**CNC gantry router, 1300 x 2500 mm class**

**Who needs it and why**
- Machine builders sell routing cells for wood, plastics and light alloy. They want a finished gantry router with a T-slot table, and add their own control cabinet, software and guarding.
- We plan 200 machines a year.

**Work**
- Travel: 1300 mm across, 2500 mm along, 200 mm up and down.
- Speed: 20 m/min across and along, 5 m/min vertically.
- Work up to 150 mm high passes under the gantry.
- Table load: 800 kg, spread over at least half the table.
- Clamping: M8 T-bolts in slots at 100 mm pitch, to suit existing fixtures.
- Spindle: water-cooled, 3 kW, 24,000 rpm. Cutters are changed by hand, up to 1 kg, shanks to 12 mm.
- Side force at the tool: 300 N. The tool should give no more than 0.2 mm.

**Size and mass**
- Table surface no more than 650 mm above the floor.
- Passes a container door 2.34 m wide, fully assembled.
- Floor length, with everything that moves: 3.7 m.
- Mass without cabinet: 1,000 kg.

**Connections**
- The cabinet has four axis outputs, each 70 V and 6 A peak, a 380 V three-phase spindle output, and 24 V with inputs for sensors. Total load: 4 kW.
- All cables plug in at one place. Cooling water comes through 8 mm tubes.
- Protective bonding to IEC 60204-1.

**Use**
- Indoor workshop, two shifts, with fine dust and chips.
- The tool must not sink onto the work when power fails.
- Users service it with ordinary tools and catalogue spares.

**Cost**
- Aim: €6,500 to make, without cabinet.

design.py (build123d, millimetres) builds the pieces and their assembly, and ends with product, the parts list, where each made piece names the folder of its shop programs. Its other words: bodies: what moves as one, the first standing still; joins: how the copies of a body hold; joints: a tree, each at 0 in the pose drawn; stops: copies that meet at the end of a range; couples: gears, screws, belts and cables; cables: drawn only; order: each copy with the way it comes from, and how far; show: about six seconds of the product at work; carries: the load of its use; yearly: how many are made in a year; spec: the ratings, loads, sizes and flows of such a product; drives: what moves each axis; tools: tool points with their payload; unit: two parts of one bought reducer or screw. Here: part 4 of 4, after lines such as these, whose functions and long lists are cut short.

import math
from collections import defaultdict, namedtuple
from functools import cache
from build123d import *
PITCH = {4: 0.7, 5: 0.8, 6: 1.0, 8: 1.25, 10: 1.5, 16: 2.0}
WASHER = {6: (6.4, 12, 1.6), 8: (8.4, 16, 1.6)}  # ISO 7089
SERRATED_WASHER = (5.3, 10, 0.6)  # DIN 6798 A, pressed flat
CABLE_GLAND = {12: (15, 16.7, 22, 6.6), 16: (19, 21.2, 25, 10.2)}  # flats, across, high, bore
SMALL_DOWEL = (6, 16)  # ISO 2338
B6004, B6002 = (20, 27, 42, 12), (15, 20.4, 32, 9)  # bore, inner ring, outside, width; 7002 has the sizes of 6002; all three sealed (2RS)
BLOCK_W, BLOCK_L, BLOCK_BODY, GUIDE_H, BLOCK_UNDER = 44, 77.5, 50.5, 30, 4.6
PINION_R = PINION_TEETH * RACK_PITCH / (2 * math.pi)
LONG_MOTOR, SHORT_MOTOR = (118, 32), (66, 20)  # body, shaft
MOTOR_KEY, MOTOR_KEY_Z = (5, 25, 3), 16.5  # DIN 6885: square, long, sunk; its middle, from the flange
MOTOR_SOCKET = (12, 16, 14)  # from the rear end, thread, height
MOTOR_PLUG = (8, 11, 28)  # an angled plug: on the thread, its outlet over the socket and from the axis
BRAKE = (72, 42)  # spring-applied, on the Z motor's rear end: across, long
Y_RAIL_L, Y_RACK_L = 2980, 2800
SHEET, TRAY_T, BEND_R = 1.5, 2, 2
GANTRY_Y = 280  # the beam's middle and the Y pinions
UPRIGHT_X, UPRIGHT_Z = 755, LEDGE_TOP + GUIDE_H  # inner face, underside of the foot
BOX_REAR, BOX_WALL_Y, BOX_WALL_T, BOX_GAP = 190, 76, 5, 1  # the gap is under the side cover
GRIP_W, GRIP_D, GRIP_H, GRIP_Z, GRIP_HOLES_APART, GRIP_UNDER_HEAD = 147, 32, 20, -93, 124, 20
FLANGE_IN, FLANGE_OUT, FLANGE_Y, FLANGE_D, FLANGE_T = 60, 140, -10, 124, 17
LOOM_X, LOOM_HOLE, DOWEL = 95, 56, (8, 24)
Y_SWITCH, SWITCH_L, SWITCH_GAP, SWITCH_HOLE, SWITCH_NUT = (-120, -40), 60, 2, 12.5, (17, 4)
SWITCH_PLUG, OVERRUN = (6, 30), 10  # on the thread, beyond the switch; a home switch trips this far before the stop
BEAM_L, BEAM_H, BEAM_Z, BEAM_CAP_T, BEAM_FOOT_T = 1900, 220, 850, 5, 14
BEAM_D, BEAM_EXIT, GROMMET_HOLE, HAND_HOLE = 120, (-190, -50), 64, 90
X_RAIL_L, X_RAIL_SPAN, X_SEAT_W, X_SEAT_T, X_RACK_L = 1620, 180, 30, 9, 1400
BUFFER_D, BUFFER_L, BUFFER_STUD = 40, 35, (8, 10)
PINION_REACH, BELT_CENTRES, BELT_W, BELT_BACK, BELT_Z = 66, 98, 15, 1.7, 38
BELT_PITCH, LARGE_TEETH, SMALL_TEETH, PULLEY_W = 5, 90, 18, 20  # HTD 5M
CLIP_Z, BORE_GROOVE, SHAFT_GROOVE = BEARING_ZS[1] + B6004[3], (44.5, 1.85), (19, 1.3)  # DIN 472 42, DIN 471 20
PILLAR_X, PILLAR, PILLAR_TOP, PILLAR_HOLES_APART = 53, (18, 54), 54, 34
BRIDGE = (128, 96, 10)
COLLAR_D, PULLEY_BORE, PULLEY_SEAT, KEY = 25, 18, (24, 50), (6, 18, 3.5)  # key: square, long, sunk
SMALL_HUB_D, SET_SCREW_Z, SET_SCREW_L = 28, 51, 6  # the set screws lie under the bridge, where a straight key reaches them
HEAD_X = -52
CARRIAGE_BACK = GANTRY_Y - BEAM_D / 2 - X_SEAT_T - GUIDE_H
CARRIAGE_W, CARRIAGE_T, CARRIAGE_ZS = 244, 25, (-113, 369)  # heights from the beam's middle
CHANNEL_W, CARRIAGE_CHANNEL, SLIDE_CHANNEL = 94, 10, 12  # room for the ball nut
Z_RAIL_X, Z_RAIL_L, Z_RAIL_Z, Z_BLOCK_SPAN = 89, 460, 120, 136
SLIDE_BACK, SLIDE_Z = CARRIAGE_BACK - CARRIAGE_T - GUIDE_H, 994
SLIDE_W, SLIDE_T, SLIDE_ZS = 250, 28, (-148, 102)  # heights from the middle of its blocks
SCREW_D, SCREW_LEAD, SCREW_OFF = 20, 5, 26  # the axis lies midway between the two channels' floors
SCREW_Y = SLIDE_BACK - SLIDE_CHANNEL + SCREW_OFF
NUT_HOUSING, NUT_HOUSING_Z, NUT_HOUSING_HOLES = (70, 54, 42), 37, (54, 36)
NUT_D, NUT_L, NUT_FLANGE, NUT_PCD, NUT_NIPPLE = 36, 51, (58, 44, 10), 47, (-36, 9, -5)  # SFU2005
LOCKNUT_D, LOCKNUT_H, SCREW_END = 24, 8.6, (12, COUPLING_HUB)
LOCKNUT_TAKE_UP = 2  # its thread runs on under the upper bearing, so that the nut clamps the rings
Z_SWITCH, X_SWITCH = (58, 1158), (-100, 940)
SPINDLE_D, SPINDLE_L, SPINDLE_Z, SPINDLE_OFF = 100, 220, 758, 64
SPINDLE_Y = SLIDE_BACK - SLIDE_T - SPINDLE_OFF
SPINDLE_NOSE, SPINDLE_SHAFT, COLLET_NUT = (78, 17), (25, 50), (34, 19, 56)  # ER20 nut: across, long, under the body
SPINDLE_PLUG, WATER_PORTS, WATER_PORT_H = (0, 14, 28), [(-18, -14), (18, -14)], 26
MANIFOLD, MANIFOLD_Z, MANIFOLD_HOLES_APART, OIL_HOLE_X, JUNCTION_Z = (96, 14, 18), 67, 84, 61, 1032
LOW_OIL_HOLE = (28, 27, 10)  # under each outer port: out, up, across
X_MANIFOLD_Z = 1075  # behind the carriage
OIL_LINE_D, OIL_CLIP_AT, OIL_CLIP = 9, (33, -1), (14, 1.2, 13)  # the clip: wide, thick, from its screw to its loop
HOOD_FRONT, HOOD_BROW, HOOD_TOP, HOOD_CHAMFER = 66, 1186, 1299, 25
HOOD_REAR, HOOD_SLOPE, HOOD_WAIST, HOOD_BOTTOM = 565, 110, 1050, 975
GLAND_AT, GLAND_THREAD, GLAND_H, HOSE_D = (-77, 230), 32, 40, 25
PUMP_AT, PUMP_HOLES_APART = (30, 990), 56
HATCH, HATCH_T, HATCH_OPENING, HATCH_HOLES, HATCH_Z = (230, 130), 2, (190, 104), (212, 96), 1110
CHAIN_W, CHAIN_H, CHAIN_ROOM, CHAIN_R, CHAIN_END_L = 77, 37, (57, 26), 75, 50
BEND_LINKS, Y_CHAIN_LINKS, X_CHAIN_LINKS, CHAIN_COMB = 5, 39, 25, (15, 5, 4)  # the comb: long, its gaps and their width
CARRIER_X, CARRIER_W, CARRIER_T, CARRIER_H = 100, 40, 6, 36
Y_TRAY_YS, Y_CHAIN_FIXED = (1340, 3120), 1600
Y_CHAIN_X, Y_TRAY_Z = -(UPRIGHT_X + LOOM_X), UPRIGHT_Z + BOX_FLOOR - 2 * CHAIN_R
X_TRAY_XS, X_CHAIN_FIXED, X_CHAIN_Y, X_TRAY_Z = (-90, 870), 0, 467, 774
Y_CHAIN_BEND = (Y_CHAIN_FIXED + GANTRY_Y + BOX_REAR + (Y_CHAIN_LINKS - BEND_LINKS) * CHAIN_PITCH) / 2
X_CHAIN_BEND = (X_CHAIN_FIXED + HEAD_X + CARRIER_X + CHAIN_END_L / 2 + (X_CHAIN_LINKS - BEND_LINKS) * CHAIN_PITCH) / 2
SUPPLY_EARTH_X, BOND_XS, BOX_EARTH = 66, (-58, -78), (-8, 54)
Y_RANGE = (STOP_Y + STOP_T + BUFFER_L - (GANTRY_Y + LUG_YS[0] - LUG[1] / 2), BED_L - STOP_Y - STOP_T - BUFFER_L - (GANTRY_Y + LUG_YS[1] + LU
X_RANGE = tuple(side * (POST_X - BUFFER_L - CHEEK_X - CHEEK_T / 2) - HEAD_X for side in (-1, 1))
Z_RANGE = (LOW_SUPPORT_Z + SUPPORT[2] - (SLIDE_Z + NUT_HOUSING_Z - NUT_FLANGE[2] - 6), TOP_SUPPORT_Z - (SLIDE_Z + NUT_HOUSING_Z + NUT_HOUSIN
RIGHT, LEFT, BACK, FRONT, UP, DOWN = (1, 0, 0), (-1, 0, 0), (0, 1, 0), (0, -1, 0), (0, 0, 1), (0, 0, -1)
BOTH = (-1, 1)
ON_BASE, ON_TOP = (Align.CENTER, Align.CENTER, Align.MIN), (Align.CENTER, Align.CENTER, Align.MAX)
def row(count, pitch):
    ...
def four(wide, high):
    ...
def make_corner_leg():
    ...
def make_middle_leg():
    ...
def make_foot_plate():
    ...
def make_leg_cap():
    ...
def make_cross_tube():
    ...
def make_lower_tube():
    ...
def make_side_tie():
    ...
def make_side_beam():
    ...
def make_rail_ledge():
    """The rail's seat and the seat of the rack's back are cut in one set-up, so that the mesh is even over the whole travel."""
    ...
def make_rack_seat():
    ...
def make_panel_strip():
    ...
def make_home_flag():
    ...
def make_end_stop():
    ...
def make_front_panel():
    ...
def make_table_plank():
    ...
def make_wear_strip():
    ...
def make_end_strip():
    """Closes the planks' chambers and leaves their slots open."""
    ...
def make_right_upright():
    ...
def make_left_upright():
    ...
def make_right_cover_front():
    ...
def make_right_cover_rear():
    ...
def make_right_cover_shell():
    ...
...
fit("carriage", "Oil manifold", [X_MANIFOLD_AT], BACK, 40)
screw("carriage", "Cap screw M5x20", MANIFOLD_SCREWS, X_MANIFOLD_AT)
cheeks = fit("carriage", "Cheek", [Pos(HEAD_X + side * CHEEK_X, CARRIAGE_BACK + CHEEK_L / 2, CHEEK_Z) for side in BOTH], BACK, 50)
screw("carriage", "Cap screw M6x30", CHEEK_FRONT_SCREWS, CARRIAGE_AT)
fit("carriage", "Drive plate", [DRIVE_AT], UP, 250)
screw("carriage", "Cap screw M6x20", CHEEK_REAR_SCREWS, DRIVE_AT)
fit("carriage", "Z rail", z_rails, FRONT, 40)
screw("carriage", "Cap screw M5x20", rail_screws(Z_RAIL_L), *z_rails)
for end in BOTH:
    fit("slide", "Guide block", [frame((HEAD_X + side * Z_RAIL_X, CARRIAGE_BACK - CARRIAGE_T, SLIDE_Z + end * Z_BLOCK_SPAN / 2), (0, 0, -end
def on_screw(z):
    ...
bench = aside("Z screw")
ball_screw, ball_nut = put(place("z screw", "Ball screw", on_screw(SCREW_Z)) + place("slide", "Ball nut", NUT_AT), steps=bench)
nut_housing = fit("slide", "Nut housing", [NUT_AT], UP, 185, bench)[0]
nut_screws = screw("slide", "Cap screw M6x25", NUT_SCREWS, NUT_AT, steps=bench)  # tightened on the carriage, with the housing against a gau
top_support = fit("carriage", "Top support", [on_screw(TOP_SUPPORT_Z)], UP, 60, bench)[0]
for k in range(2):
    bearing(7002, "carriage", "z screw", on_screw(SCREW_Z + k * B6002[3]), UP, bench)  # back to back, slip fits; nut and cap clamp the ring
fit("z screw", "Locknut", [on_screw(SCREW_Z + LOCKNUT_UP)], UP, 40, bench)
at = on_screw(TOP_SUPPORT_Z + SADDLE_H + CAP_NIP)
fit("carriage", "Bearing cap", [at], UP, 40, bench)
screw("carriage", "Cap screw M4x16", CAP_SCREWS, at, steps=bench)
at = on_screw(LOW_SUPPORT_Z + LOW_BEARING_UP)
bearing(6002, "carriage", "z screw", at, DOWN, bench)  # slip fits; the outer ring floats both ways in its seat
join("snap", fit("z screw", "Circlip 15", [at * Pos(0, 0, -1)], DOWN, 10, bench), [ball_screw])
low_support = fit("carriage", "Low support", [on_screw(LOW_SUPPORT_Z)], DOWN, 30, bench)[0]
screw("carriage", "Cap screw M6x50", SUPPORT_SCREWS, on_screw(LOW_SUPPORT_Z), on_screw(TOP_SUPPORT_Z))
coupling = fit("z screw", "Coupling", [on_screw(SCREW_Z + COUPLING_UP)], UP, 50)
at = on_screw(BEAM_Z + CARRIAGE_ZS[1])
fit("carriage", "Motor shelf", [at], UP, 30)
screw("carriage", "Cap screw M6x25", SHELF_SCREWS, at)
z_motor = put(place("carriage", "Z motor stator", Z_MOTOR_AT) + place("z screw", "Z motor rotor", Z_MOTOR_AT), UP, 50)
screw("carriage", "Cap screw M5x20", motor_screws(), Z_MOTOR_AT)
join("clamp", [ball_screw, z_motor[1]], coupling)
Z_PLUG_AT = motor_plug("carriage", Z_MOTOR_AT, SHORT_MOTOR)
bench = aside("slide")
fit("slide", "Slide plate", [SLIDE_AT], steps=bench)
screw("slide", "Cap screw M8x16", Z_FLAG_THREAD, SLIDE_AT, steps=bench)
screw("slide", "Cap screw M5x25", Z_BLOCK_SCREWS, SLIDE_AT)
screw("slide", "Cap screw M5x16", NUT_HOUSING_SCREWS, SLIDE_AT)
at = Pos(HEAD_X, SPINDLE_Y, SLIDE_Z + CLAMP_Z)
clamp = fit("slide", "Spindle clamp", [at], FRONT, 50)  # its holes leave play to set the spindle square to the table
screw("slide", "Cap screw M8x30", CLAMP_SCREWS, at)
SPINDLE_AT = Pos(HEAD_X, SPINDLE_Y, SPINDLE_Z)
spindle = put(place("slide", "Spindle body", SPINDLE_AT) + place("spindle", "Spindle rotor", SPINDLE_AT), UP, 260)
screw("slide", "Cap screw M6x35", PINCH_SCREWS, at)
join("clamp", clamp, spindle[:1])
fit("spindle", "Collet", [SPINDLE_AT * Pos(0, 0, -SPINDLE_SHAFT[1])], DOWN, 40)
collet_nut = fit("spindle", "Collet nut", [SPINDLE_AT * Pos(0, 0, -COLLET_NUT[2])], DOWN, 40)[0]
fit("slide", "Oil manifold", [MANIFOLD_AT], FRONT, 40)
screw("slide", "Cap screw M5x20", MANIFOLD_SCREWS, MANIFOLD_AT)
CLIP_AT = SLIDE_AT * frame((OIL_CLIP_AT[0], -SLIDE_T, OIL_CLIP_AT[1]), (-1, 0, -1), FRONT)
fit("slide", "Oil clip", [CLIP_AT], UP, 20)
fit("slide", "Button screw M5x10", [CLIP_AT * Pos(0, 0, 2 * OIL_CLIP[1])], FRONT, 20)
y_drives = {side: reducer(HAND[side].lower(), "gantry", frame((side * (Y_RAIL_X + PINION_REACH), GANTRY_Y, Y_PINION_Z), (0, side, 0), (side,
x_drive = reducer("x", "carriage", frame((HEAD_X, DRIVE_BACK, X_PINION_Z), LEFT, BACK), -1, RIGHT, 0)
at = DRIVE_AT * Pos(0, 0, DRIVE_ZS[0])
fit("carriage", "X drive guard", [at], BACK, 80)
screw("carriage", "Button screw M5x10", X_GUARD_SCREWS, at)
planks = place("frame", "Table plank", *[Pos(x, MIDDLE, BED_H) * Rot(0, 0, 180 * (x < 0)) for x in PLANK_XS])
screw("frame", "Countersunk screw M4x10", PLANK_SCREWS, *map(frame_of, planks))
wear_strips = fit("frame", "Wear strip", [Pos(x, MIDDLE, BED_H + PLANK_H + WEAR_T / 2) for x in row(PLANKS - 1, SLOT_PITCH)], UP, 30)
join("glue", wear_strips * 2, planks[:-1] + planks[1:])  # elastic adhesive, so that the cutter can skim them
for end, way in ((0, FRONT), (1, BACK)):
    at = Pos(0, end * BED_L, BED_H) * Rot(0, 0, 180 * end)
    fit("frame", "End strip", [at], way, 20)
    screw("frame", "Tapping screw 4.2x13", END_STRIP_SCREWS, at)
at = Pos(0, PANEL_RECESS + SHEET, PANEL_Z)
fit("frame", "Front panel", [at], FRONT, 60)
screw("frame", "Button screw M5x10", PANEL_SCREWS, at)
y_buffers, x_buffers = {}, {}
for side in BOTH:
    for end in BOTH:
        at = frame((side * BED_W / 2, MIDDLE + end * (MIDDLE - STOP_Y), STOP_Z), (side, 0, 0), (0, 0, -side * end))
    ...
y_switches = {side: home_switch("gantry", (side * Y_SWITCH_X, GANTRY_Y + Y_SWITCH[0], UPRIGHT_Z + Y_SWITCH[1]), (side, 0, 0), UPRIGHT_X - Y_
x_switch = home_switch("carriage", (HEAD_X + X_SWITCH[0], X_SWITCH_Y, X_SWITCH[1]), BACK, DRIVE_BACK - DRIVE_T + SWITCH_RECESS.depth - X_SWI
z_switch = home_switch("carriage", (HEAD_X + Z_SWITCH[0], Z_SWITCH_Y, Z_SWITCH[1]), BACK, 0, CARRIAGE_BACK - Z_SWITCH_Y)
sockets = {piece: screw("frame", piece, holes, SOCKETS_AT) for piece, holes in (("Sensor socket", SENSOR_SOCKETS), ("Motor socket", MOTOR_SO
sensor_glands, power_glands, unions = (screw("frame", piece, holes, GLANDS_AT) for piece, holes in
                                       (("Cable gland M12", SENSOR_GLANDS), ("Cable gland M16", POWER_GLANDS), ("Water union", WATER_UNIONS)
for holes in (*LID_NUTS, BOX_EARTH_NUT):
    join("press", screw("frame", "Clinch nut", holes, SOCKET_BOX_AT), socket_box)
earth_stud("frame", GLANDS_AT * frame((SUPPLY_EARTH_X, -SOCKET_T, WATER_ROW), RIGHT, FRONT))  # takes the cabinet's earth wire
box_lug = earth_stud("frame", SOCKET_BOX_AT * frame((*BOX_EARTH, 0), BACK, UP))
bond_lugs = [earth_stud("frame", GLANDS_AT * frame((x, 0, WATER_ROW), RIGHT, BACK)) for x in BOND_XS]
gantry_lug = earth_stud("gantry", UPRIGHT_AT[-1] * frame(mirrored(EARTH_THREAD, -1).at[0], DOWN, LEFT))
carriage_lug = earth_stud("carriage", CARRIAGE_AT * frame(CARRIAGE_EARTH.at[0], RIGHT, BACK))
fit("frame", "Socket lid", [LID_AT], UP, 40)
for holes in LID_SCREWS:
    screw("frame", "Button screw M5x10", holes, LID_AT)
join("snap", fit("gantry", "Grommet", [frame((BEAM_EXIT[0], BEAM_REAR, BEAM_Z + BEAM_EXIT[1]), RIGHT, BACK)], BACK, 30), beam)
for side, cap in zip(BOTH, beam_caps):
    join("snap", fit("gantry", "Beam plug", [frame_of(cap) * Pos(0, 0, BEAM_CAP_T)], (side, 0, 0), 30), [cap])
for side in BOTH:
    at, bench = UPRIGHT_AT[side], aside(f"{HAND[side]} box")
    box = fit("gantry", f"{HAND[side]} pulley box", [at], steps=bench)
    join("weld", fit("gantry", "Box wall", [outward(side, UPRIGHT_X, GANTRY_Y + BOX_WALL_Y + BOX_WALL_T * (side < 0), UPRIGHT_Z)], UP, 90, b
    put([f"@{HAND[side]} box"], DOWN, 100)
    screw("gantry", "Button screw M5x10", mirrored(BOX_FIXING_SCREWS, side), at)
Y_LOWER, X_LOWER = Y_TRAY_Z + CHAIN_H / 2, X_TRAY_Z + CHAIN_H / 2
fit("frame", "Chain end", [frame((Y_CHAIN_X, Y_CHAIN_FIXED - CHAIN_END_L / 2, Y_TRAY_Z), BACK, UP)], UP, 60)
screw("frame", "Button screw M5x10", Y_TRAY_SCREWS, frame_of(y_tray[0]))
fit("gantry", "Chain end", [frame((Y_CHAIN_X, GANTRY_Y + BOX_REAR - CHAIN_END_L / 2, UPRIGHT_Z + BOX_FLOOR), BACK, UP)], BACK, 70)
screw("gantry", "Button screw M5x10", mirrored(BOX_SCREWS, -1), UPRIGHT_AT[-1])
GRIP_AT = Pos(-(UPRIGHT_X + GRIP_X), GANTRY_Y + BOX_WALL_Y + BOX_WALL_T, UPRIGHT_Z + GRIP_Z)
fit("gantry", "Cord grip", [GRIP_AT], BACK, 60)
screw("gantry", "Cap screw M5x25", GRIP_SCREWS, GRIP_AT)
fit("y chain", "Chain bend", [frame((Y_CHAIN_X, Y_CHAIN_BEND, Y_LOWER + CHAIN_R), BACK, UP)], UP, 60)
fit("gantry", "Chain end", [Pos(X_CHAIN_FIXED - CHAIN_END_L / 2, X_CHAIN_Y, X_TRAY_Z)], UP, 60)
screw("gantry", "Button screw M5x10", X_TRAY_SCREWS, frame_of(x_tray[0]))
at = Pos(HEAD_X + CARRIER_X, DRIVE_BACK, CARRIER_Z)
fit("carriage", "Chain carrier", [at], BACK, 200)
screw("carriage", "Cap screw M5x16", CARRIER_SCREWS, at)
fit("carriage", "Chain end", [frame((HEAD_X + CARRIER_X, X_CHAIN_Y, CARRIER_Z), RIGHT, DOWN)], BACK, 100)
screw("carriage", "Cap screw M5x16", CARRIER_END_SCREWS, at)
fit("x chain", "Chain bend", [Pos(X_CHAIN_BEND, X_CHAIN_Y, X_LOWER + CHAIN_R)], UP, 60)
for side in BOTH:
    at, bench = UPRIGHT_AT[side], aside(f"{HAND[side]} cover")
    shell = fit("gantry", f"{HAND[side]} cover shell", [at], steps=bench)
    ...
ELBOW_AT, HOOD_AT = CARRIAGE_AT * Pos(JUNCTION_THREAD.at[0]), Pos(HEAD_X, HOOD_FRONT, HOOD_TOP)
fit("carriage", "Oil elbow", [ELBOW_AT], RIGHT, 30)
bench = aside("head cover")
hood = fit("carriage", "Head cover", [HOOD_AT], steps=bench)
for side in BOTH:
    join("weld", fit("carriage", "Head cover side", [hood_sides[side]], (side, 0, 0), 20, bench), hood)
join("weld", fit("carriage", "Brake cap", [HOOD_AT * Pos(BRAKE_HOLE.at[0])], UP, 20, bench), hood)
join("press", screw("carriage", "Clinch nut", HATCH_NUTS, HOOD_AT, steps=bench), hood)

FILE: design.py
at = HOOD_AT * Pos(GLAND_HOLE.at[0])
fit("carriage", "Hose gland", [at], UP, 30, bench)
fit("carriage", "Gland nut", [at * Pos(0, 0, -SHEET - 7)], DOWN, 30, bench)
PUMP_PLACE = Pos(HEAD_X + PUMP_AT[0], HOOD_REAR + SHEET, PUMP_AT[1])
fit("carriage", "Oil pump", [PUMP_PLACE], BACK, 30, bench)
screw("carriage", "Button screw M5x10", PUMP_SCREWS, HOOD_AT, steps=bench)
put(["@head cover"], UP, 350)
for side in BOTH:
    screw("carriage", "Button screw M4x10", mirrored(HOOD_SIDE_SCREWS, side), HOOD_AT * Pos(side * CARRIAGE_W / 2, 0, 0))
at = Pos(HEAD_X, HOOD_REAR + SHEET + HATCH_T, HATCH_Z)
fit("carriage", "Head hatch", [at], BACK, 80)
screw("carriage", "Button screw M5x10", HATCH_SCREWS, at)


# ---------------------------------------------------------------- Cables, water and oil
def station(body, point, heading, across=RIGHT):
    heading = Vector(heading).normalized()
    return body, Vector(point), heading, (Vector(across) - heading * heading.dot(Vector(across))).normalized()


def lane(stations, u=0, v=0):
    """The points of one cable that lies u across and v square to that from the middle of a loom."""
    return [[body, tuple(round(n, 1) for n in point + across * u + heading.cross(across) * v), tuple(round(n, 3) for n in heading)] for body, point, heading, across in stations]


def at_end(body, at, point, heading):
    """A point and a heading given in the frame of a motor, switch or socket."""
    start = (at * Pos(point)).position
    return [body, tuple(round(n, 1) for n in start), tuple(round(n, 3) for n in (at * Pos(Vector(point) + Vector(heading))).position - start)]


def via(body, point, heading):
    return [body, tuple(point), tuple(heading)]


def chain_run(fixed, bend, moving, start, centre, end, along, across):
    """Along the lower run, round the bend and back along the upper run."""
    along, centre, rise = Vector(along), Vector(centre), Vector(0, 0, CHAIN_R)
    turn = [(math.sin(math.radians(a)), math.cos(math.radians(a))) for a in range(0, 181, 45)]
    arc = [station(bend, centre + along * CHAIN_R * s - rise * c, along * c + Vector(UP) * s, across) for s, c in turn]
    return [station(fixed, start, along, across), *arc, station(moving, end, -along, across)]


Y_UPPER, X_UPPER, LOOM_Y, RISER_Y, RISER_X = Y_LOWER + 2 * CHAIN_R, X_LOWER + 2 * CHAIN_R, GANTRY_Y + FLANGE_Y, GRIP_AT.position.Y + GRIP_D / 2, HEAD_X - 85
EXIT_X, EXIT_Z, GLAND_X = BEAM_EXIT[0], BEAM_Z + BEAM_EXIT[1], HEAD_X + GLAND_AT[0]
Y_CHAIN = chain_run("frame", "y chain", "gantry", (Y_CHAIN_X, Y_CHAIN_FIXED - CHAIN_END_L, Y_LOWER), (Y_CHAIN_X, Y_CHAIN_BEND, Y_LOWER + CHAIN_R),
                    (Y_CHAIN_X, GANTRY_Y + BOX_REAR - CHAIN_END_L, Y_UPPER), BACK, RIGHT)
X_CHAIN = chain_run("gantry", "x chain", "carriage", (X_CHAIN_FIXED - CHAIN_END_L, X_CHAIN_Y, X_LOWER), (X_CHAIN_BEND, X_CHAIN_Y, X_LOWER + CHAIN_R),
                    (HEAD_X + CARRIER_X - CHAIN_END_L / 2, X_CHAIN_Y, X_UPPER), RIGHT, BACK)
TO_COVER = Y_CHAIN + [station("gantry", (Y_CHAIN_X, RISER_Y, z), UP) for z in (GRIP_AT.position.Z - GRIP_H / 2, 545)]
TO_BEAM = TO_COVER + [station("gantry", (Y_CHAIN_X, LOOM_Y, z), UP) for z in (700, 750)] + [station("gantry", (Y_CHAIN_X + 70, LOOM_Y, 820), RIGHT, DOWN)]
TO_CARRIAGE = TO_BEAM + [station("gantry", (EXIT_X - 60, LOOM_Y, EXIT_Z), RIGHT, BACK), station("gantry", (EXIT_X, LOOM_Y + 60, EXIT_Z), BACK, LEFT),
                         station("gantry", (EXIT_X, X_CHAIN_Y - 90, EXIT_Z), BACK, LEFT), station("gantry", (EXIT_X + 90, X_CHAIN_Y, X_LOWER), RIGHT, BACK)] + X_CHAIN
TO_HEAD = TO_CARRIAGE + [station("carriage", (RISER_X + 50, X_CHAIN_Y, X_UPPER), LEFT, BACK)] + [station("carriage", (RISER_X, X_CHAIN_Y, z), UP, BACK) for z in (X_UPPER + 50, 1125)]
TO_Z_DRIVE = TO_HEAD + [station("carriage", (RISER_X, X_CHAIN_Y - 75, 1200), FRONT, UP)]
DOWN_RIGHT = [station("gantry", (-Y_CHAIN_X - 70, LOOM_Y, 820), RIGHT, DOWN)] + [station("gantry", (-Y_CHAIN_X, LOOM_Y, z), DOWN, LEFT) for z in (750, 690)]
# The hose loops forward, so that it passes in front of the head cover at the top of the stroke and still reaches the spindle at the bottom
HOSE = [station(body, point, heading, BACK) for body, point, heading in [
    ("carriage", (GLAND_X, GLAND_AT[1], HOOD_TOP + 20), UP),
    ("carriage", (GLAND_X - 22, 226, 1375), (-0.65, -0.2, 0.7)),
    ("carriage", (-206, 202, 1398), (-0.85, -0.6, 0)),
    ("carriage", (-255, 125, 1355), (-0.25, -0.7, -0.7)),
    ("carriage", (-264, 45, 1283), (0.1, -0.8, -0.6)),
    ("slide", (-181, -35, 1155), (0.9, 0.1, -0.45)),
    ("slide", (-120, -18, 1123), (0.8, 0.35, -0.45)),
    ("slide", (-63, 20, 1071), (0.35, 0.4, -0.85)),
]]
TO_GLAND = [station("carriage", (GLAND_X, GLAND_AT[1] + 70, 1205), FRONT, UP), station("carriage", (GLAND_X, GLAND_AT[1], HOOD_TOP - 24), UP, BACK)]
# Two bundles lie side by side in a chain's room: spindle cable, water and earth in one, motors and switches in the other
BUNDLE_U = 14
SPINDLE_LANE, WATER_LANES, EARTH_LANES = (-4.5, 0), [(4, -4.2), (4, 4.2)], [(-3, 8), (-3, -8)]
MOTOR_LANES, SWITCH_LANES = four(8.2, 8.2), [(-9.6, 0), (0, -9.6), (9.6, 0), (0, 9.6)]


def from_socket(name, gland=None):
    """From the back of a socket or union, straight through the box and its gland."""
    points = [(name, -FITTING_THREAD_L, DOWN)] + ([(gland, 25, UP)] if gland else [])
    return [at_end("frame", frame_of(copy), (0, 0, z), way) for copy, z, way in points]


def to_motor(body, plug_at):
    return at_end(body, plug_at, (MOTOR_PLUG[2], 0, MOTOR_PLUG[1]), LEFT)


def to_switch(body, at):
    return at_end(body, at, (0, 0, SWITCH_L + SWITCH_PLUG[1]), DOWN)


def at_lug(body, lug, heading):
    return at_end(body, lug, (0, -20, 3), heading)


def cable(d, finish, *runs):
    return {"d": d, "finish": finish, "through": [point for run in runs for point in run]}


def power(stations, spot):
    return lane(stations, spot[0] - BUNDLE_U, spot[1])


def signal(stations, spot):
    return lane(stations, spot[0] + BUNDLE_U, spot[1])


def to_spindle(start, spot, port, height):
    return start, power(TO_Z_DRIVE, spot), lane(TO_GLAND + HOSE, *spot), [at_end("slide", SPINDLE_AT, (*port, SPINDLE_L + height), DOWN)]


SWITCH_Y, SWITCH_Z = GANTRY_Y + Y_SWITCH[0], UPRIGHT_Z + Y_SWITCH[1]
motor_runs = [
    (TO_COVER, [via("gantry", (-862, 335, 600), (-0.3, -1, 0)), to_motor("gantry", y_drives[-1].plug_at)]),
    (TO_BEAM + DOWN_RIGHT, [to_motor("gantry", y_drives[1].plug_at)]),
    (TO_HEAD, [via("carriage", (HEAD_X - 42, 460, 1180), RIGHT), to_motor("carriage", x_drive.plug_at)]),
    (TO_Z_DRIVE, [via("carriage", (HEAD_X - 20, 260, 1210), (0.4, -1, 0)), to_motor("carriage", Z_PLUG_AT)]),
]
switch_runs = [
    (TO_COVER, [via("gantry", (-850, 260, 620), FRONT), via("gantry", (-860, SWITCH_Y, SWITCH_Z + 50), DOWN), to_switch("gantry", y_switches[-1])]),
    (TO_BEAM + DOWN_RIGHT, [via("gantry", (860, SWITCH_Y, SWITCH_Z + 50), DOWN), to_switch("gantry", y_switches[1])]),
    (TO_CARRIAGE, [via("carriage", (HEAD_X - 60, X_CHAIN_Y + 5, X_SWITCH[1]), LEFT), to_switch("carriage", x_switch)]),
    (TO_Z_DRIVE, [to_switch("carriage", z_switch)]),
]
from_earth = [[at_lug("frame", lug, FRONT), via("frame", (Y_CHAIN_X + x, Y_TRAY_YS[0] + 30, Y_TRAY_Z + 62), BACK)] for lug, x in zip(bond_lugs, BOND_XS)]
earth_runs = [
    (TO_COVER, [via("gantry", (-820, 368, 630), (1, 0, 0.3)), at_lug("gantry", gantry_lug, BACK)]),
    (TO_Z_DRIVE, [via("carriage", (HEAD_X - Z_SWITCH[0], 215, 1170), (0, -1, -1)), at_lug("carriage", carriage_lug, BACK)]),
]
earth_link = [at_lug("frame", box_lug, FRONT), at_end("frame", SOCKET_BOX_AT, (26, 62, 24), UP), at_end("frame", frame_of(sockets["Spindle socket"][0]), (0, 7.5, -FITTING_THREAD_L), UP)]
OIL_Z, SLIDE_FRONT, PORT_DROP = SLIDE_Z + MANIFOLD_Z, SLIDE_BACK - SLIDE_T, MANIFOLD[2] / 2 + MANIFOLD_PORT_H
OIL_Y, X_OIL_Y = SLIDE_FRONT - MANIFOLD[1] / 2, CARRIAGE_BACK + MANIFOLD[1] / 2
NIPPLE_Y, NIPPLE_UP = CARRIAGE_BACK - CARRIAGE_T - NIPPLE[1], Z_BLOCK_SPAN / 2 - NIPPLE[0]


def oil_tube(body, side, *points):
    """Points with their headings, x from the head's middle toward that side."""
    return cable(4, "#e0b98a plastic", [via(body, (HEAD_X + side * x, y, z), (side * i, j, k)) for (x, y, z), (i, j, k) in points])


PORT_Z, LOW_X, LOW_Z, CHANNEL_Y = OIL_Z - PORT_DROP, LOW_OIL_HOLE[0], SLIDE_Z + LOW_OIL_HOLE[1], SLIDE_BACK - SLIDE_CHANNEL
TO_UPPER_Z = [((MANIFOLD[0] / 2, OIL_Y - 4, OIL_Z), RIGHT), ((OIL_HOLE_X, SLIDE_FRONT + 2, OIL_Z), BACK), ((OIL_HOLE_X, SLIDE_BACK, OIL_Z), BACK),
              ((OIL_HOLE_X, SLIDE_BACK + 14, OIL_Z - 14), DOWN), ((OIL_HOLE_X, NIPPLE_Y + 2, SLIDE_Z + NIPPLE_UP), DOWN),
              (((OIL_HOLE_X + Z_RAIL_X) / 2, NIPPLE_Y, SLIDE_Z + NIPPLE_UP - 15), RIGHT), ((Z_RAIL_X, NIPPLE_Y, SLIDE_Z + NIPPLE_UP), UP)]
TO_LOWER_Z = [((MANIFOLD_PORTS[4], OIL_Y, PORT_Z), DOWN), ((LOW_X + 2, SLIDE_FRONT + 6, LOW_Z - 1), BACK), ((LOW_X + 2, CHANNEL_Y, LOW_Z - 1), BACK),
              ((CHANNEL_W / 2 - 4, NIPPLE_Y - 2, LOW_Z - 1), (1, 0.4, 0)), ((CHANNEL_W / 2 + 9, NIPPLE_Y + 2, LOW_Z - 15), DOWN),  # over the low support, then down beside it
              ((Z_RAIL_X - 16, NIPPLE_Y, SLIDE_Z - NIPPLE_UP + 16), RIGHT), ((Z_RAIL_X, NIPPLE_Y, SLIDE_Z - NIPPLE_UP), DOWN)]
TO_BALL_NUT = [((MANIFOLD_PORTS[3], OIL_Y, PORT_Z), DOWN), ((LOW_X - 2, SLIDE_FRONT + 2, LOW_Z - 2), (0.2, 0.9, -0.3)), ((LOW_X - 1, CHANNEL_Y + 4, LOW_Z + 3), (0.5, 0.8, 0.4)),
               ((CHANNEL_W / 2 - 4, SLIDE_BACK + 1, LOW_Z + 6), (0.8, 0.5, 0)), ((CHANNEL_W / 2 + 1, SCREW_Y, LOW_Z + 5), (-0.3, 1, 0)),
               ((-NUT_NIPPLE[0], SCREW_Y + NUT_NIPPLE[1], SLIDE_Z + NUT_HOUSING_Z + NUT_NIPPLE[2]), LEFT)]
X_NIPPLE_X, X_NIPPLE_Y = Z_RAIL_X - NIPPLE[0], CARRIAGE_BACK + GUIDE_H - NIPPLE[1]
TO_X_BLOCKS = [[((x, X_OIL_Y, X_MANIFOLD_Z - PORT_DROP), DOWN), ((x, X_NIPPLE_Y, BEAM_Z + z + X_NIPPLE_X - x), DOWN), ((X_NIPPLE_X, X_NIPPLE_Y, BEAM_Z + z), RIGHT)]
               for x, z in zip(MANIFOLD_PORTS[3:], row(2, X_RAIL_SPAN))]

# Supply, from the control cabinet, which stands apart and is left out; its cables plug into keyed sockets on the closed box at the bed's side.
#   70 V DC, 15 A, fused, cut by the stop button's contactor: four stepper drivers, set to 6 A peak (Z: 4 A).
#     Drivers Y1, Y2 and X: motor sockets 1 to 3 (8 A), screened 4 x 1.0 mm2 chain cable to the left, right and X motor.
#     Driver Z: motor socket 4 (5 A), screened 6 x 0.75 mm2 chain cable to the Z motor, two of its cores for the brake.
#   24 V DC, 1 A, fused, cut by the same contactor: the two brake pins of motor socket 4.
#   380 V three phase, 400 Hz, 7 A, from the 4 kW inverter with its overload trip, behind a 16 A breaker and the same contactor:
#     spindle socket (16 A), screened 4 G 1.5 mm2 to the spindle's plug.
#   24 V DC, 1 A, fused, stays live: controller inputs Y1, Y2, X and Z home: sensor sockets 1 to 4, 3 x 0.34 mm2 to each NPN switch (10 mA).
#   Each motor and switch has a keyed plug. The cables are held in the box's glands, on the combs of the chain ends and in the cord grip.
#   Earth: a 4 mm2 wire from the cabinet to its own stud on the gland plate, which is welded to the bed. A second path: the spindle socket's earth pin,
#     linked to a stud in the box; the cable's core earths the spindle and its bare clamp. Two more studs: 4 mm2 to the gantry and to the carriage.
#     The covers are bonded by their screws, on seats left bare of powder.
#   Cooling water, 2 l/min from the pump in its tank: two unions in the open under the box, two 8 mm tubes to the spindle and back.
#   The motors run open loop, without encoders; only the Z motor has a brake. Stop button, fans and boards are in the cabinet.
#   Without power the slide's weight turns the screw with 0.13 N m, against 2 N m from the brake; the contactor also shorts the Z windings.
#   Oil: hand pump, elbow block, two distributors. The slide's feeds the four Z blocks and the ball nut, the carriage's the four X blocks.
#     The Y blocks' nipples stand out before and behind the uprights' feet, and are greased by hand.
CABLES = [
    *[cable(8, "black rubber", from_socket(name, gland), signal(trunk, spot), tail) for name, gland, spot, (trunk, tail) in zip(sockets["Motor socket"] + sockets["Z motor socket"], power_glands, MOTOR_LANES, motor_runs)],
    *[cable(4, "grey plastic", from_socket(name, gland), signal(trunk, spot), tail) for name, gland, spot, (trunk, tail) in zip(sockets["Sensor socket"], sensor_glands, SWITCH_LANES, switch_runs)],
    cable(10, "#d9502b plastic", *to_spindle(from_socket(sockets["Spindle socket"][0], power_glands[-1]), SPINDLE_LANE, SPINDLE_PLUG[:2], SPINDLE_PLUG[2])),
    *[cable(8, "#f0663a plastic", *to_spindle(from_socket(name), spot, port, WATER_PORT_H)) for name, spot, port in zip(unions, WATER_LANES, WATER_PORTS)],
    *[cable(4, "green plastic", start, power(trunk, spot), tail) for start, spot, (trunk, tail) in zip(from_earth, EARTH_LANES, earth_runs)],
    cable(4, "green plastic", earth_link),
    # The links between a chain's bend and its ends pass from one run to the other as it rolls; they are drawn as two black cords
    *[cable(HOSE_D, "black plastic", lane(chain, side * BUNDLE_U)) for chain in (Y_CHAIN, X_CHAIN) for side in BOTH],
    cable(HOSE_D, "#2e2c36 rubber", lane(HOSE)),
    cable(4, "white plastic", [at_end("carriage", PUMP_PLACE, (48, 30, 0), RIGHT), via("carriage", (HEAD_X + 133, HOOD_REAR - 20, 1005), (0, -1, 0.2)),
                               via("carriage", (HEAD_X + 133, 300, 1040), FRONT), at_end("carriage", ELBOW_AT, ELBOW_INLET, FRONT)]),
    cable(4, "white plastic", [at_end("carriage", ELBOW_AT, ELBOW_BRANCH, BACK), via("carriage", (HEAD_X + 145, 216, 1012), DOWN), via("carriage", (HEAD_X + 112, 205, 975), LEFT),
                               via("carriage", (HEAD_X + 75, 195, 1020), UP), via("carriage", (HEAD_X + MANIFOLD[0] / 2, X_OIL_Y, X_MANIFOLD_Z), LEFT)]),
    cable(OIL_LINE_D, "black rubber", [at_end("carriage", ELBOW_AT, (ELBOW_OUTLET, 0, -22), DOWN), via("carriage", (HEAD_X + 145, 110, 970), FRONT),
                                       via("slide", (HEAD_X + 105, 40, 962), LEFT), via("slide", (HEAD_X + 66, 60, 962), (-1, 1, 0)),  # bowed forward, with slack for the stroke
                                       at_end("slide", CLIP_AT, OIL_CLIP_LOOP, FRONT), via("slide", (HEAD_X, OIL_Y, PORT_Z), UP)]),
    *[oil_tube("slide", side, *points) for side in BOTH for points in (TO_UPPER_Z, TO_LOWER_Z)],
    oil_tube("slide", -1, *TO_BALL_NUT),
    *[oil_tube("carriage", side, *points) for side in BOTH for points in TO_X_BLOCKS],
]

# ---------------------------------------------------------------- Parts list
GREY, BLUE, STEEL, SHEET_STEEL, ALUMINIUM = "#aeb2b8 paint", "#23598a paint", "mild steel S235", "steel DC01", "aluminium 6061-T6"
CAP_SCREWS_USED = [(4, 16), (5, 16), (5, 20), (5, 25), (6, 16), (6, 20), (6, 25), (6, 30), (6, 35), (6, 50), (8, 16), (8, 30), (10, 30)]


def made(material, finish, *names):
    return {name: {"folder": name.lower().replace(" ", "_"), "material": material, "finish": finish} for name in names}


def bought(name, material, finish, grams=None, threads=None, **more):
    return {"bought": name, "material": material, "finish": finish, **({"grams": grams} if grams else {}), **({"threads": threads} if threads else {}), **more}


def threads_of(holes):
    return [{"male": False, "d": holes.d, "pitch": holes.pitch, "from": tuple(p), "to": tuple(Vector(p) + Vector(holes.way) * holes.depth)} for p in holes.at]


def thread(male, d, pitch, start, end):
    return [{"male": male, "d": d, "pitch": pitch, "from": (0, 0, start), "to": (0, 0, end)}]


def stub(holes):
    return thread(True, holes.d, holes.pitch, 0, -FITTING_THREAD_L)


def socket_thread(size):
    start, end = (tuple((motor_socket(size) * Pos(0, 0, z)).position) for z in (0, -MOTOR_PLUG[0] - 2))
    return [{"male": True, "d": MOTOR_SOCKET[1], "pitch": 0.75, "from": start, "to": end}]


def copies(piece, shape):
    return [spot * shape for spot in PLACES[piece]]


if __name__ == "__main__":
    assembly = Compound(children=[
        *copies("Corner leg", make_corner_leg()),  # Corner leg
        *copies("Middle leg", make_middle_leg()),  # Middle leg
        *copies("Foot plate", make_foot_plate()),  # Foot plate
        *copies("Leg cap", make_leg_cap()),  # Leg cap
        *copies("Cross tube", make_cross_tube()),  # Cross tube
        *copies("Lower tube", make_lower_tube()),  # Lower tube
        *copies("Side tie", make_side_tie()),  # Side tie
        *copies("Side beam", make_side_beam()),  # Side beam
        *copies("Rail ledge", make_rail_ledge()),  # Rail ledge
        *copies("Rack seat", make_rack_seat()),  # Rack seat
        *copies("Panel strip", make_panel_strip()),  # Panel strip
        *copies("Home flag", make_home_flag()),  # Home flag
        *copies("End stop", make_end_stop()),  # End stop
        *copies("Y tray arm", make_y_tray_arm()),  # Y tray arm
        *copies("X tray arm", make_x_tray_arm()),  # X tray arm
        *copies("Socket plate", make_socket_plate()),  # Socket plate
        *copies("Gland plate", make_gland_plate()),  # Gland plate
        *copies("Socket box", make_socket_box()),  # Socket box
        *copies("Socket lid", make_socket_lid()),  # Socket lid
        *copies("Beam", make_beam()),  # Beam
        *copies("Beam cap", make_beam_cap()),  # Beam cap
        *copies("Beam foot", make_beam_foot()),  # Beam foot
        *copies("X rail seat", make_x_rail_seat()),  # X rail seat
        *copies("X rack seat", make_x_rack_seat()),  # X rack seat

        *copies("Buffer post", make_buffer_post()),  # Buffer post
        *copies("Chain carrier", make_chain_carrier()),  # Chain carrier
        *copies("Guard plate", make_guard_plate()),  # Guard plate
        *copies("Box wall", make_box_wall()),  # Box wall
        *copies("X drive guard", make_x_drive_guard()),  # X drive guard
        *copies("Y tray", make_y_tray()),  # Y tray
        *copies("X tray", make_x_tray()),  # X tray
        *copies("Front panel", make_front_panel()),  # Front panel
        *copies("Head cover", make_head_cover()),  # Head cover
        *copies("Head cover side", make_head_cover_side()),  # Head cover side
        *copies("Head hatch", make_head_hatch()),  # Head hatch
        *copies("Brake cap", make_brake_cap()),  # Brake cap
        *copies("Left cover front", make_left_cover_front()),  # Left cover front
        *copies("Left cover rear", make_left_cover_rear()),  # Left cover rear
        *copies("Left cover shell", make_left_cover_shell()),  # Left cover shell
        *copies("Left pulley box", make_left_pulley_box()),  # Left pulley box
        *copies("Right cover front", make_right_cover_front()),  # Right cover front
        *copies("Right cover rear", make_right_cover_rear()),  # Right cover rear
        *copies("Right cover shell", make_right_cover_shell()),  # Right cover shell
        *copies("Right pulley box", make_right_pulley_box()),  # Right pulley box
        *copies("Left upright", make_left_upright()),  # Left upright
        *copies("Right upright", make_right_upright()),  # Right upright
        *copies("Reducer housing", make_reducer_housing()),  # Reducer housing
        *copies("Table plank", make_table_plank()),  # Table plank
        *copies("Wear strip", make_wear_strip()),  # Wear strip
        *copies("End strip", make_end_strip()),  # End strip
        *copies("Carriage plate", make_carriage_plate()),  # Carriage plate
        *copies("Cheek", make_cheek()),  # Cheek
        *copies("Drive plate", make_drive_plate()),  # Drive plate
        *copies("Slide plate", make_slide_plate()),  # Slide plate
        *copies("Motor shelf", make_motor_shelf()),  # Motor shelf
        *copies("Nut housing", make_nut_housing()),  # Nut housing
        *copies("Motor bridge", make_motor_bridge()),  # Motor bridge
        *copies("Spindle clamp", make_spindle_clamp()),  # Spindle clamp
        *copies("Top support", make_top_support()),  # Top support
        *copies("Low support", make_low_support()),  # Low support
        *copies("Bearing cap", make_bearing_cap()),  # Bearing cap
        *copies("Bearing spacer", make_bearing_spacer()),  # Bearing spacer
        *copies("Pinion shaft", make_pinion_shaft()),  # Pinion shaft
        *copies("X rail", rail(X_RAIL_L)),  # X rail
        *copies("Y rail", rail(Y_RAIL_L)),  # Y rail
        *copies("Z rail", rail(Z_RAIL_L)),  # Z rail
        *copies("Guide block", make_guide_block()),  # Guide block
        *copies("X rack", rack(X_RACK_L)),  # X rack
        *copies("Y rack", rack(Y_RACK_L)),  # Y rack
        *copies("Motor stator", motor_stator(LONG_MOTOR)),  # Motor stator
        *copies("Motor rotor", motor_rotor(LONG_MOTOR)),  # Motor rotor
        *copies("Z motor stator", motor_stator(SHORT_MOTOR)),  # Z motor stator
        *copies("Z motor rotor", motor_rotor(SHORT_MOTOR)),  # Z motor rotor
        *copies("Large pulley", make_large_pulley()),  # Large pulley
        *copies("Small pulley", make_small_pulley()),  # Small pulley
        *copies("Belt", make_belt()),  # Belt
        *copies("Taper bush", make_taper_bush()),  # Taper bush
        *copies("Key", parallel_key(KEY)),  # Key
        *copies("Motor key", parallel_key(MOTOR_KEY)),  # Motor key
        *copies("Circlip 42", circlip(37, BORE_GROOVE[0], 1.75)),  # Circlip 42
        *copies("Circlip 20", circlip(SHAFT_GROOVE[0], 23, 1.2)),  # Circlip 20
        *copies("Circlip 15", circlip(SCREW_GROOVE[0], 19.5, 1)),  # Circlip 15
        *copies("Bearing 6004 inner ring", ring(B6004[0], B6004[1], B6004[3])),  # Bearing 6004 inner ring
        *copies("Bearing 6004 outer ring", ring(B6004[1] + 0.1, B6004[2], B6004[3])),  # Bearing 6004 outer ring
        *copies("Bearing 6002 inner ring", ring(B6002[0], B6002[1], B6002[3])),  # Bearing 6002 inner ring
        *copies("Bearing 6002 outer ring", ring(B6002[1] + 0.1, B6002[2], B6002[3])),  # Bearing 6002 outer ring
        *copies("Bearing 7002 inner ring", ring(B6002[0], B6002[1], B6002[3])),  # Bearing 7002 inner ring
        *copies("Bearing 7002 outer ring", ring(B6002[1] + 0.1, B6002[2], B6002[3])),  # Bearing 7002 outer ring
        *copies("Ball screw", make_ball_screw()),  # Ball screw
        *copies("Ball nut", make_ball_nut()),  # Ball nut
        *copies("Locknut", make_locknut()),  # Locknut
        *copies("Coupling", make_coupling()),  # Coupling
        *copies("Spindle body", make_spindle_body()),  # Spindle body
        *copies("Spindle rotor", spindle_rotor()),  # Spindle rotor
        *copies("Collet", make_collet()),  # Collet
        *copies("Collet nut", make_collet_nut()),  # Collet nut
        *copies("X buffer", make_buffer()),  # X buffer
        *copies("Y buffer", make_buffer()),  # Y buffer
        *copies("Chain bend", make_chain_bend()),  # Chain bend
        *copies("Chain end", make_chain_end()),  # Chain end
        *copies("Cord grip", make_cord_grip()),  # Cord grip
        *copies("Grommet", grommet(GROMMET_HOLE, BEAM.wall)),  # Grommet
        *copies("Beam plug", grommet(HAND_HOLE, BEAM_CAP_T, blind=True)),  # Beam plug
        *copies("Cable gland M12", cable_gland(12)),  # Cable gland M12
        *copies("Cable gland M16", cable_gland(16)),  # Cable gland M16
        *copies("Hose gland", fitting(GLAND_THREAD, 36, 34, GLAND_H, HOSE_D + 0.5, through=True)),  # Hose gland
        *copies("Gland nut", nut(GLAND_THREAD, 41, 7)),  # Gland nut
        *copies("Home switch", make_home_switch()),  # Home switch
        *copies("Switch nut", nut(12, *SWITCH_NUT)),  # Switch nut
        *copies("Switch plug", make_switch_plug()),  # Switch plug
        *copies("Motor plug", make_motor_plug()),  # Motor plug
        *copies("Z motor plug", make_motor_plug()),  # Z motor plug
        *copies("Sensor socket", fitting(SENSOR_SOCKETS.d, 15, 12, 16, 9)),  # Sensor socket
        *copies("Motor socket", fitting(MOTOR_SOCKETS.d, 20, 18, 18, 14)),  # Motor socket
        *copies("Z motor socket", fitting(Z_MOTOR_SOCKET.d, 20, 18, 18, 14)),  # Z motor socket
        *copies("Spindle socket", fitting(SPINDLE_SOCKET.d, 25, 23, 26, 19)),  # Spindle socket
        *copies("Water union", fitting(WATER_UNIONS.d, 15, 14, 18, 6, through=True)),  # Water union
        *copies("Earth lug", make_earth_lug()),  # Earth lug
        *copies("Serrated washer", ring(*SERRATED_WASHER)),  # Serrated washer
        *copies("Oil manifold", make_oil_manifold()),  # Oil manifold
        *copies("Oil elbow", make_oil_elbow()),  # Oil elbow
        *copies("Oil clip", make_oil_clip()),  # Oil clip
        *copies("Oil pump", make_oil_pump()),  # Oil pump
        *copies("Cap screw M4x16", cap_screw(4, 16)),  # Cap screw M4x16
        *copies("Cap screw M5x16", cap_screw(5, 16)),  # Cap screw M5x16
        *copies("Cap screw M5x20", cap_screw(5, 20)),  # Cap screw M5x20
        *copies("Cap screw M5x25", cap_screw(5, 25)),  # Cap screw M5x25
        *copies("Cap screw M6x16", cap_screw(6, 16)),  # Cap screw M6x16
        *copies("Cap screw M6x20", cap_screw(6, 20)),  # Cap screw M6x20
        *copies("Cap screw M6x25", cap_screw(6, 25)),  # Cap screw M6x25
        *copies("Cap screw M6x30", cap_screw(6, 30)),  # Cap screw M6x30
        *copies("Cap screw M6x35", cap_screw(6, 35)),  # Cap screw M6x35
        *copies("Cap screw M6x50", cap_screw(6, 50)),  # Cap screw M6x50
        *copies("Cap screw M8x16", cap_screw(8, 16)),  # Cap screw M8x16
        *copies("Cap screw M8x30", cap_screw(8, 30)),  # Cap screw M8x30
        *copies("Cap screw M10x30", cap_screw(10, 30)),  # Cap screw M10x30
        *copies("Button screw M4x10", button_screw(4, 10)),  # Button screw M4x10
        *copies("Button screw M5x10", button_screw(5, 10)),  # Button screw M5x10
        *copies("Countersunk screw M4x10", countersunk_screw(4, 10)),  # Countersunk screw M4x10
        *copies("Tapping screw 4.2x13", button_screw(4.2, 13, (8, 3.1, 3))),  # Tapping screw 4.2x13
        *copies("Set screw M5x6", pin(5, SET_SCREW_L, ON_TOP)),  # Set screw M5x6
        *copies("Clinch nut", make_clinch_nut()),  # Clinch nut
        *copies("Washer M6", ring(*WASHER[6])),  # Washer M6
        *copies("Washer M8", ring(*WASHER[8])),  # Washer M8
        *copies("Dowel 6x16", pin(*SMALL_DOWEL)),  # Dowel 6x16
        *copies("Dowel 8x24", pin(*DOWEL)),  # Dowel 8x24
    ])

LONG_TORQUE, SHORT_TORQUE, EFFICIENCY = 6, 3.5, 0.9
LONG_STEPPER = f"stepper motor NEMA 34, 86 x 118, shaft 14 x 32 with keyway 5, {LONG_TORQUE} N m, 6 A, 70 V, M16 socket"
SHORT_STEPPER = f"stepper motor NEMA 34, 86 x 66, shaft 14 x 20 with flat, {SHORT_TORQUE} N m, 4 A, 70 V, M16 socket, with spring-applied brake {BRAKE[0]} x {BRAKE[1]}, 2 N m, 24 V"
SPINDLE = "water-cooled spindle motor 100 x 220, 3 kW, 380 V, 24000 rpm, ER20, plug for three phases and earth"
BALL_SCREW = "ball screw SFU2005 with nut, machined ends"
STUD = thread(True, BUFFER_STUD[0], PITCH[BUFFER_STUD[0]], 0, -BUFFER_STUD[1])
REDUCTION = LARGE_TEETH / SMALL_TEETH
RACK_FORCE = EFFICIENCY * LONG_TORQUE * 1000 * REDUCTION / PINION_R  # N, from one motor's holding torque
SCREW_FORCE = EFFICIENCY * SHORT_TORQUE * 1000 * 2 * math.pi / SCREW_LEAD
REDUCERS = [(y_drives[-1], "y", y_racks[-1]), (y_drives[1], "y", y_racks[1]), (x_drive, "x", x_rack)]


def hinge(name, on, at):
    return {"name": name, "type": "hinge", "on": on, "moves": name, "at": tuple(at.position), "axis": tuple(at.z_axis.direction)}


def slide(name, on, moves, at, axis, travel, **more):
    return {"name": name, "type": "slide", "on": on, "moves": moves, "at": at, "axis": axis, "range": travel, **more}


product = {
    "name": "CNC gantry router 1325",
    "yearly": 200,
    "pieces": {
        **made(STEEL, GREY, "Corner leg", "Middle leg", "Foot plate", "Leg cap", "Cross tube", "Lower tube", "Side tie", "Side beam", "Rail ledge", "Rack seat",
               "Panel strip", "Home flag", "End stop", "Y tray arm", "X tray arm", "Socket plate", "Gland plate", "Beam", "Beam cap", "Beam foot", "X rail seat", "X rack seat",
               "Chain carrier", "Guard plate"),
        **made("structural steel S355", GREY, "Buffer post"),
        **made(STEEL, BLUE, "Box wall"),
        **made(SHEET_STEEL, GREY, "Y tray", "X tray", "Socket box", "Socket lid"),
        **made(SHEET_STEEL, BLUE, "Front panel", "X drive guard", "Head cover", "Head cover side", "Head hatch", "Brake cap",
               *[f"{hand} {piece}" for hand in HAND.values() for piece in ("cover front", "cover rear", "cover shell", "pulley box")]),
        **made("cast iron", GREY, "Left upright", "Right upright"),
        **made("cast iron", "dark grey paint", "Reducer housing"),
        **made("aluminium 6063-T6", "aluminium", "Table plank"),
        **made("PVC", "#85878d plastic", "Wear strip"),
        **made("ABS", "black plastic", "End strip"),
        **made(ALUMINIUM, "aluminium", "Carriage plate", "Cheek", "Drive plate", "Slide plate", "Motor shelf", "Nut housing", "Motor bridge"),
        **made("aluminium A356", "aluminium", "Spindle clamp"),
        **made(STEEL, "blackened steel", "Top support", "Low support", "Bearing cap"),
        **made(STEEL, "steel", "Bearing spacer"),
        **made("steel C45", "steel", "Pinion shaft"),
        **{f"{axis} rail": bought(f"profile rail HGR20 x {length}", "hardened steel", "steel") for axis, length in (("X", X_RAIL_L), ("Y", Y_RAIL_L), ("Z", Z_RAIL_L))},
        "Guide block": bought("linear guide block HGH20CA, with wipers", "hardened steel", "blackened steel", 300, threads_of(BLOCK_THREADS)),
        **{f"{axis} rack": bought(f"helical rack module 1.25, 22 x 22 x {length}, hardened", "steel C45", "blackened steel") for axis, length in (("X", X_RACK_L), ("Y", Y_RACK_L))},
        "Motor stator": bought(LONG_STEPPER, "steel", "black paint", 2700, socket_thread(LONG_MOTOR)),
        "Motor rotor": bought(LONG_STEPPER, "steel", "steel", 1100),
        "Z motor stator": bought(SHORT_STEPPER, "steel", "black paint", 1950, socket_thread(SHORT_MOTOR)),
        "Z motor rotor": bought(SHORT_STEPPER, "steel", "steel", 450),
        "Large pulley": bought("timing pulley HTD 90-5M-15 for taper bush 1610", "cast iron", "blackened steel"),
        "Taper bush": bought("taper bush 1610, bore 18 with keyway, with its two grub screws", "cast iron", "steel"),
        "Small pulley": bought("timing pulley HTD 5M, 18 teeth, flanged, bore 14 with keyway", "steel", "steel", threads=[t for holes, _ in SET_SCREWS for t in threads_of(holes)]),
        "Belt": bought("timing belt HTD 500-5M-15", "rubber", "black rubber"),
        "Key": bought("parallel key DIN 6885 A 6x6x18", "steel", "steel"),
        "Motor key": bought("parallel key DIN 6885 A 5x5x25", "steel", "steel"),
        "Circlip 42": bought("circlip DIN 472 42x1.75", "spring steel", "blackened steel", flexible=True),
        "Circlip 20": bought("circlip DIN 471 20x1.2", "spring steel", "blackened steel", flexible=True),
        "Circlip 15": bought("circlip DIN 471 15x1", "spring steel", "blackened steel", flexible=True),
        **{f"Bearing {size} {half} ring": {"bought": f"BEARING {size}"} for size in (6004, 6002) for half in ("inner", "outer")},
        **{f"Bearing 7002 {half} ring": bought("angular contact ball bearing 7002-B-2RS, 15 x 32 x 9, sealed both sides, greased for life", "bearing steel 100Cr6", "steel") for half in ("inner", "outer")},
        "Ball screw": bought(BALL_SCREW, "hardened steel", "steel", threads=thread(True, 15, 1, LOCKNUT_UP - LOCKNUT_TAKE_UP, COUPLING_UP)),
        "Ball nut": bought(BALL_SCREW, "hardened steel", "steel"),
        "Locknut": bought("self-locking shaft nut GUK M15x1", "steel", "blackened steel", threads=thread(False, 15, 1, 0, LOCKNUT_H)),
        "Coupling": bought("jaw coupling 30 x 35, clamp hubs, bores 12 and 14", "aluminium", "aluminium"),
        "Spindle body": bought(SPINDLE, "stainless steel 304", "stainless steel", 7000),
        "Spindle rotor": bought(SPINDLE, "steel", "steel", 2000, thread(True, 25, 1.5, -SPINDLE_SHAFT[1], COLLET_NUT[1] - COLLET_NUT[2] + 2)),
        "Collet": bought("collet ER20, 6 mm", "spring steel", "steel"),
        "Collet nut": bought("collet nut ER20 A, M25x1.5", "steel", "blackened steel", threads=thread(False, 25, 1.5, 4.3, COLLET_NUT[1])),
        "X buffer": bought(f"polyurethane buffer {BUFFER_D} x {BUFFER_L}, steel stud M8x10", "TPU", "#ece64a plastic", threads=STUD),
        "Y buffer": bought(f"rubber buffer {BUFFER_D} x {BUFFER_L}, steel stud M8x10", "rubber", "black rubber", threads=STUD),
        "Chain bend": bought(f"energy chain 25 x 57, R75: {Y_CHAIN_LINKS} links on Y, {X_CHAIN_LINKS} on X", "PA6-GF30", "black plastic"),
        "Chain end": bought("end link for energy chain 25 x 57, with strain relief comb and brass inserts", "PA6-GF30", "black plastic", threads=threads_of(CHAIN_END_THREADS)),
        "Cord grip": bought("split cable entry frame, 147 long, with rubber inserts", "PA6-GF30", "black plastic"),
        "Grommet": bought("rubber grommet for a 64 mm hole", "rubber", "black rubber"),
        "Beam plug": bought(f"blind rubber grommet for a {HAND_HOLE} mm hole", "rubber", "black rubber"),
        **{f"Cable gland M{size}": {"bought": f"GLAND M{size}"} for size in CABLE_GLAND},
        "Hose gland": bought("conduit gland M32x1.5 for 25 mm hose", "PA6", "#2e2c36 plastic", threads=thread(True, GLAND_THREAD, 1.5, 0, -FITTING_THREAD_L)),
        "Gland nut": bought("gland locknut M32x1.5", "PA6", "black plastic", threads=thread(False, GLAND_THREAD, 1.5, 0, 7)),
        "Home switch": bought("inductive proximity sensor M12x1, NPN, 24 V, 4 mm, M12 connector", "brass", "chrome", 25, thread(True, 12, 1, 0, SWITCH_L)),
        "Switch nut": bought("thin nut M12x1", "brass", "chrome", threads=thread(False, 12, 1, 0, 4)),
        "Switch plug": bought("cable plug M12, 3 pins, keyed, 24 V 4 A", "PA6", "black plastic", threads=thread(False, 12, 1, -SWITCH_PLUG[0], 0)),
        "Motor plug": bought("angled cable plug M16, 4 pins, keyed, 250 V 8 A", "PA6", "black plastic", threads=thread(False, MOTOR_SOCKET[1], 0.75, -MOTOR_PLUG[0], 0)),
        "Z motor plug": bought("angled cable plug M16, 6 pins, keyed, 250 V 5 A", "PA6", "black plastic", threads=thread(False, MOTOR_SOCKET[1], 0.75, -MOTOR_PLUG[0], 0)),
        "Sensor socket": bought("panel socket M12, 3 pins, keyed, 24 V 4 A", "brass", "chrome", threads=stub(SENSOR_SOCKETS)),
        "Motor socket": bought("panel socket M16, 4 pins, keyed, 250 V 8 A", "brass", "chrome", threads=stub(MOTOR_SOCKETS)),
        "Z motor socket": bought("panel socket M16, 6 pins, keyed, 250 V 5 A", "brass", "chrome", threads=stub(Z_MOTOR_SOCKET)),
        "Spindle socket": bought("panel power socket M23, 3 pins and earth, keyed, 630 V 16 A", "brass", "chrome", threads=stub(SPINDLE_SOCKET)),
        "Water union": bought("push-in bulkhead union for 8 mm tube, M12x1", "brass", "brass", threads=stub(WATER_UNIONS)),
        "Earth lug": bought("ring terminal M5, 4 mm2", "copper", "zinc steel"),
        "Serrated washer": bought("serrated lock washer DIN 6798 A, M5", "spring steel", "zinc steel"),
        "Oil manifold": bought("metering oil distributor, 7 ports, the spare ones plugged", "brass", "brass"),
        "Oil elbow": bought("oil line elbow block with a branch and M6 stud", "steel", "blackened steel", threads=[{"male": True, "d": 6, "pitch": 1, "from": (0, 0, 0), "to": (-8, 0, 0)}]),
        "Oil clip": bought(f"P-clip for a {OIL_LINE_D} mm line, M5", "PA6", "black plastic"),
        "Oil pump": bought("hand lubricator with reservoir, 180 ml", "aluminium", "aluminium", 450, threads_of(PUMP_THREADS)),
        **{f"Cap screw M{d}x{length}": {"bought": f"ISO4762 M{d}x{length}", "finish": "blackened steel"} for d, length in CAP_SCREWS_USED},
        "Button screw M4x10": {"bought": "ISO7380 M4x10"},
        "Button screw M5x10": {"bought": "ISO7380 M5x10", "finish": "blackened steel"},
        "Countersunk screw M4x10": {"bought": "ISO10642 M4x10", "finish": "blackened steel"},
        "Tapping screw 4.2x13": {"bought": "TAPPING 4.2x13", "finish": "blackened steel"},
        "Set screw M5x6": {"bought": "ISO4026 M5x6"},
        "Clinch nut": {"bought": "CLINCH M5"},
        "Washer M6": {"bought": "ISO7089 M6"},
        "Washer M8": {"bought": "ISO7089 M8"},
        "Dowel 6x16": {"bought": "ISO2338 6x16"},
        "Dowel 8x24": {"bought": "ISO2338 8x24"},
    },
    "bodies": dict(BODIES),
    "joins": JOINS,

    "joints": [
        slide("y", "frame", "gantry", (0, GANTRY_Y, UPRIGHT_Z), BACK, Y_RANGE),
        slide("x", "gantry", "carriage", (HEAD_X, CARRIAGE_BACK, BEAM_Z), RIGHT, X_RANGE),
        slide("z", "carriage", "slide", (HEAD_X, SLIDE_BACK, SLIDE_Z), UP, Z_RANGE),
        hinge("spindle", "slide", SPINDLE_AT),
        hinge("z screw", "carriage", on_screw(SCREW_Z)),
        *[hinge(f"{r.name} pinion", r.body, r.at) for r, _, _ in REDUCERS],
        *[hinge(f"{r.name} rotor", r.body, r.at * Pos(0, BELT_CENTRES, PILLAR_TOP + BRIDGE[2])) for r, _, _ in REDUCERS],
        # A chain's bend lies in its tray, but hangs on the straight runs and rolls
        slide("y chain", "frame", "y chain", (Y_CHAIN_X, Y_CHAIN_BEND, Y_TRAY_Z), BACK, [end / 2 for end in Y_RANGE], lifts_off=True),
        slide("x chain", "gantry", "x chain", (X_CHAIN_BEND, X_CHAIN_Y, X_TRAY_Z), RIGHT, [end / 2 for end in X_RANGE], lifts_off=True),
    ],
    "stops": [
        *[{"joint": "y", "at": at, "between": [uprights[1], y_buffers[1, end]]} for at, end in zip(Y_RANGE, BOTH)],
        *[{"joint": "x", "at": at, "between": [cheek, x_buffers[side]]} for at, cheek, side in zip(X_RANGE, cheeks, BOTH)],
        {"joint": "z", "at": Z_RANGE[0], "between": [nut_screws[1], low_support]},
        {"joint": "z", "at": Z_RANGE[1], "between": [nut_housing, top_support]},
    ],
    "couples": [
        *[{"follows": f"{r.name} pinion", "drive": axis, "ratio": r.ratio, "between": [r.shaft, its_rack]} for r, axis, its_rack in REDUCERS],
        *[{"follows": f"{r.name} rotor", "drive": f"{r.name} pinion", "between": [r.small, r.large], "belt": r.belt} for r, _, _ in REDUCERS],
        {"follows": "z screw", "drive": "z", "ratio": -360 / SCREW_LEAD, "between": [ball_screw, ball_nut], "unit": True},
        *[{"follows": f"{axis} chain", "drive": axis, "ratio": 0.5, "cable": True} for axis in "yx"],
    ],
    # Rated: half the holding torque, which a stepper gives at cutting feeds; less is left at the top speed.
    "drives": [
        {"joint": "y", "by": y_drives[-1].motor, "rated": round(RACK_FORCE, -1), "peak": round(2 * RACK_FORCE, -1), "speed": 333},
        {"joint": "x", "by": x_drive.motor, "rated": round(RACK_FORCE / 2, -1), "peak": round(RACK_FORCE, -1), "speed": 333},
        {"joint": "z", "by": z_motor, "rated": round(SCREW_FORCE / 2, -2), "peak": round(SCREW_FORCE, -1), "speed": 83},
        {"joint": "spindle", "by": spindle, "rated": 1.2, "peak": 1.8, "speed": 24000 * 6},
    ],
    "tools": [{"on": collet_nut, "at": (HEAD_X, SPINDLE_Y, SPINDLE_Z - COLLET_NUT[2]), "payload_kg": 1}],
    "cables": CABLES,
    "order": ORDER,
    "show": [
        {"move": {"y": 500, "x": -450, "z": 60, "spindle": 720}, "seconds": 1.5},
        {"move": {"z": -100, "spindle": 1800}, "seconds": 1},
        {"move": {"y": 1900, "spindle": 3960}, "seconds": 2, "steady": True},
        {"move": {"x": 550, "spindle": 5580}, "seconds": 1.5, "steady": True},
        {"move": {"y": 500, "spindle": 7740}, "seconds": 2, "steady": True},
        {"move": {"z": 60, "spindle": 8640}, "seconds": 1},
        {"move": {"y": 0, "x": 0, "z": 0}, "seconds": 1.5},
    ],
    "carries": [{"on": wear_strips, "newtons": 8000}],
    "spec": {
        "grams": 900000,
        "volts": 380,
        "watts": 4000,
        "loads": [{"on": collet_nut, "newtons": 300, "way": RIGHT, "at": (HEAD_X, SPINDLE_Y, SPINDLE_Z - COLLET_NUT[2])}],
    },
}
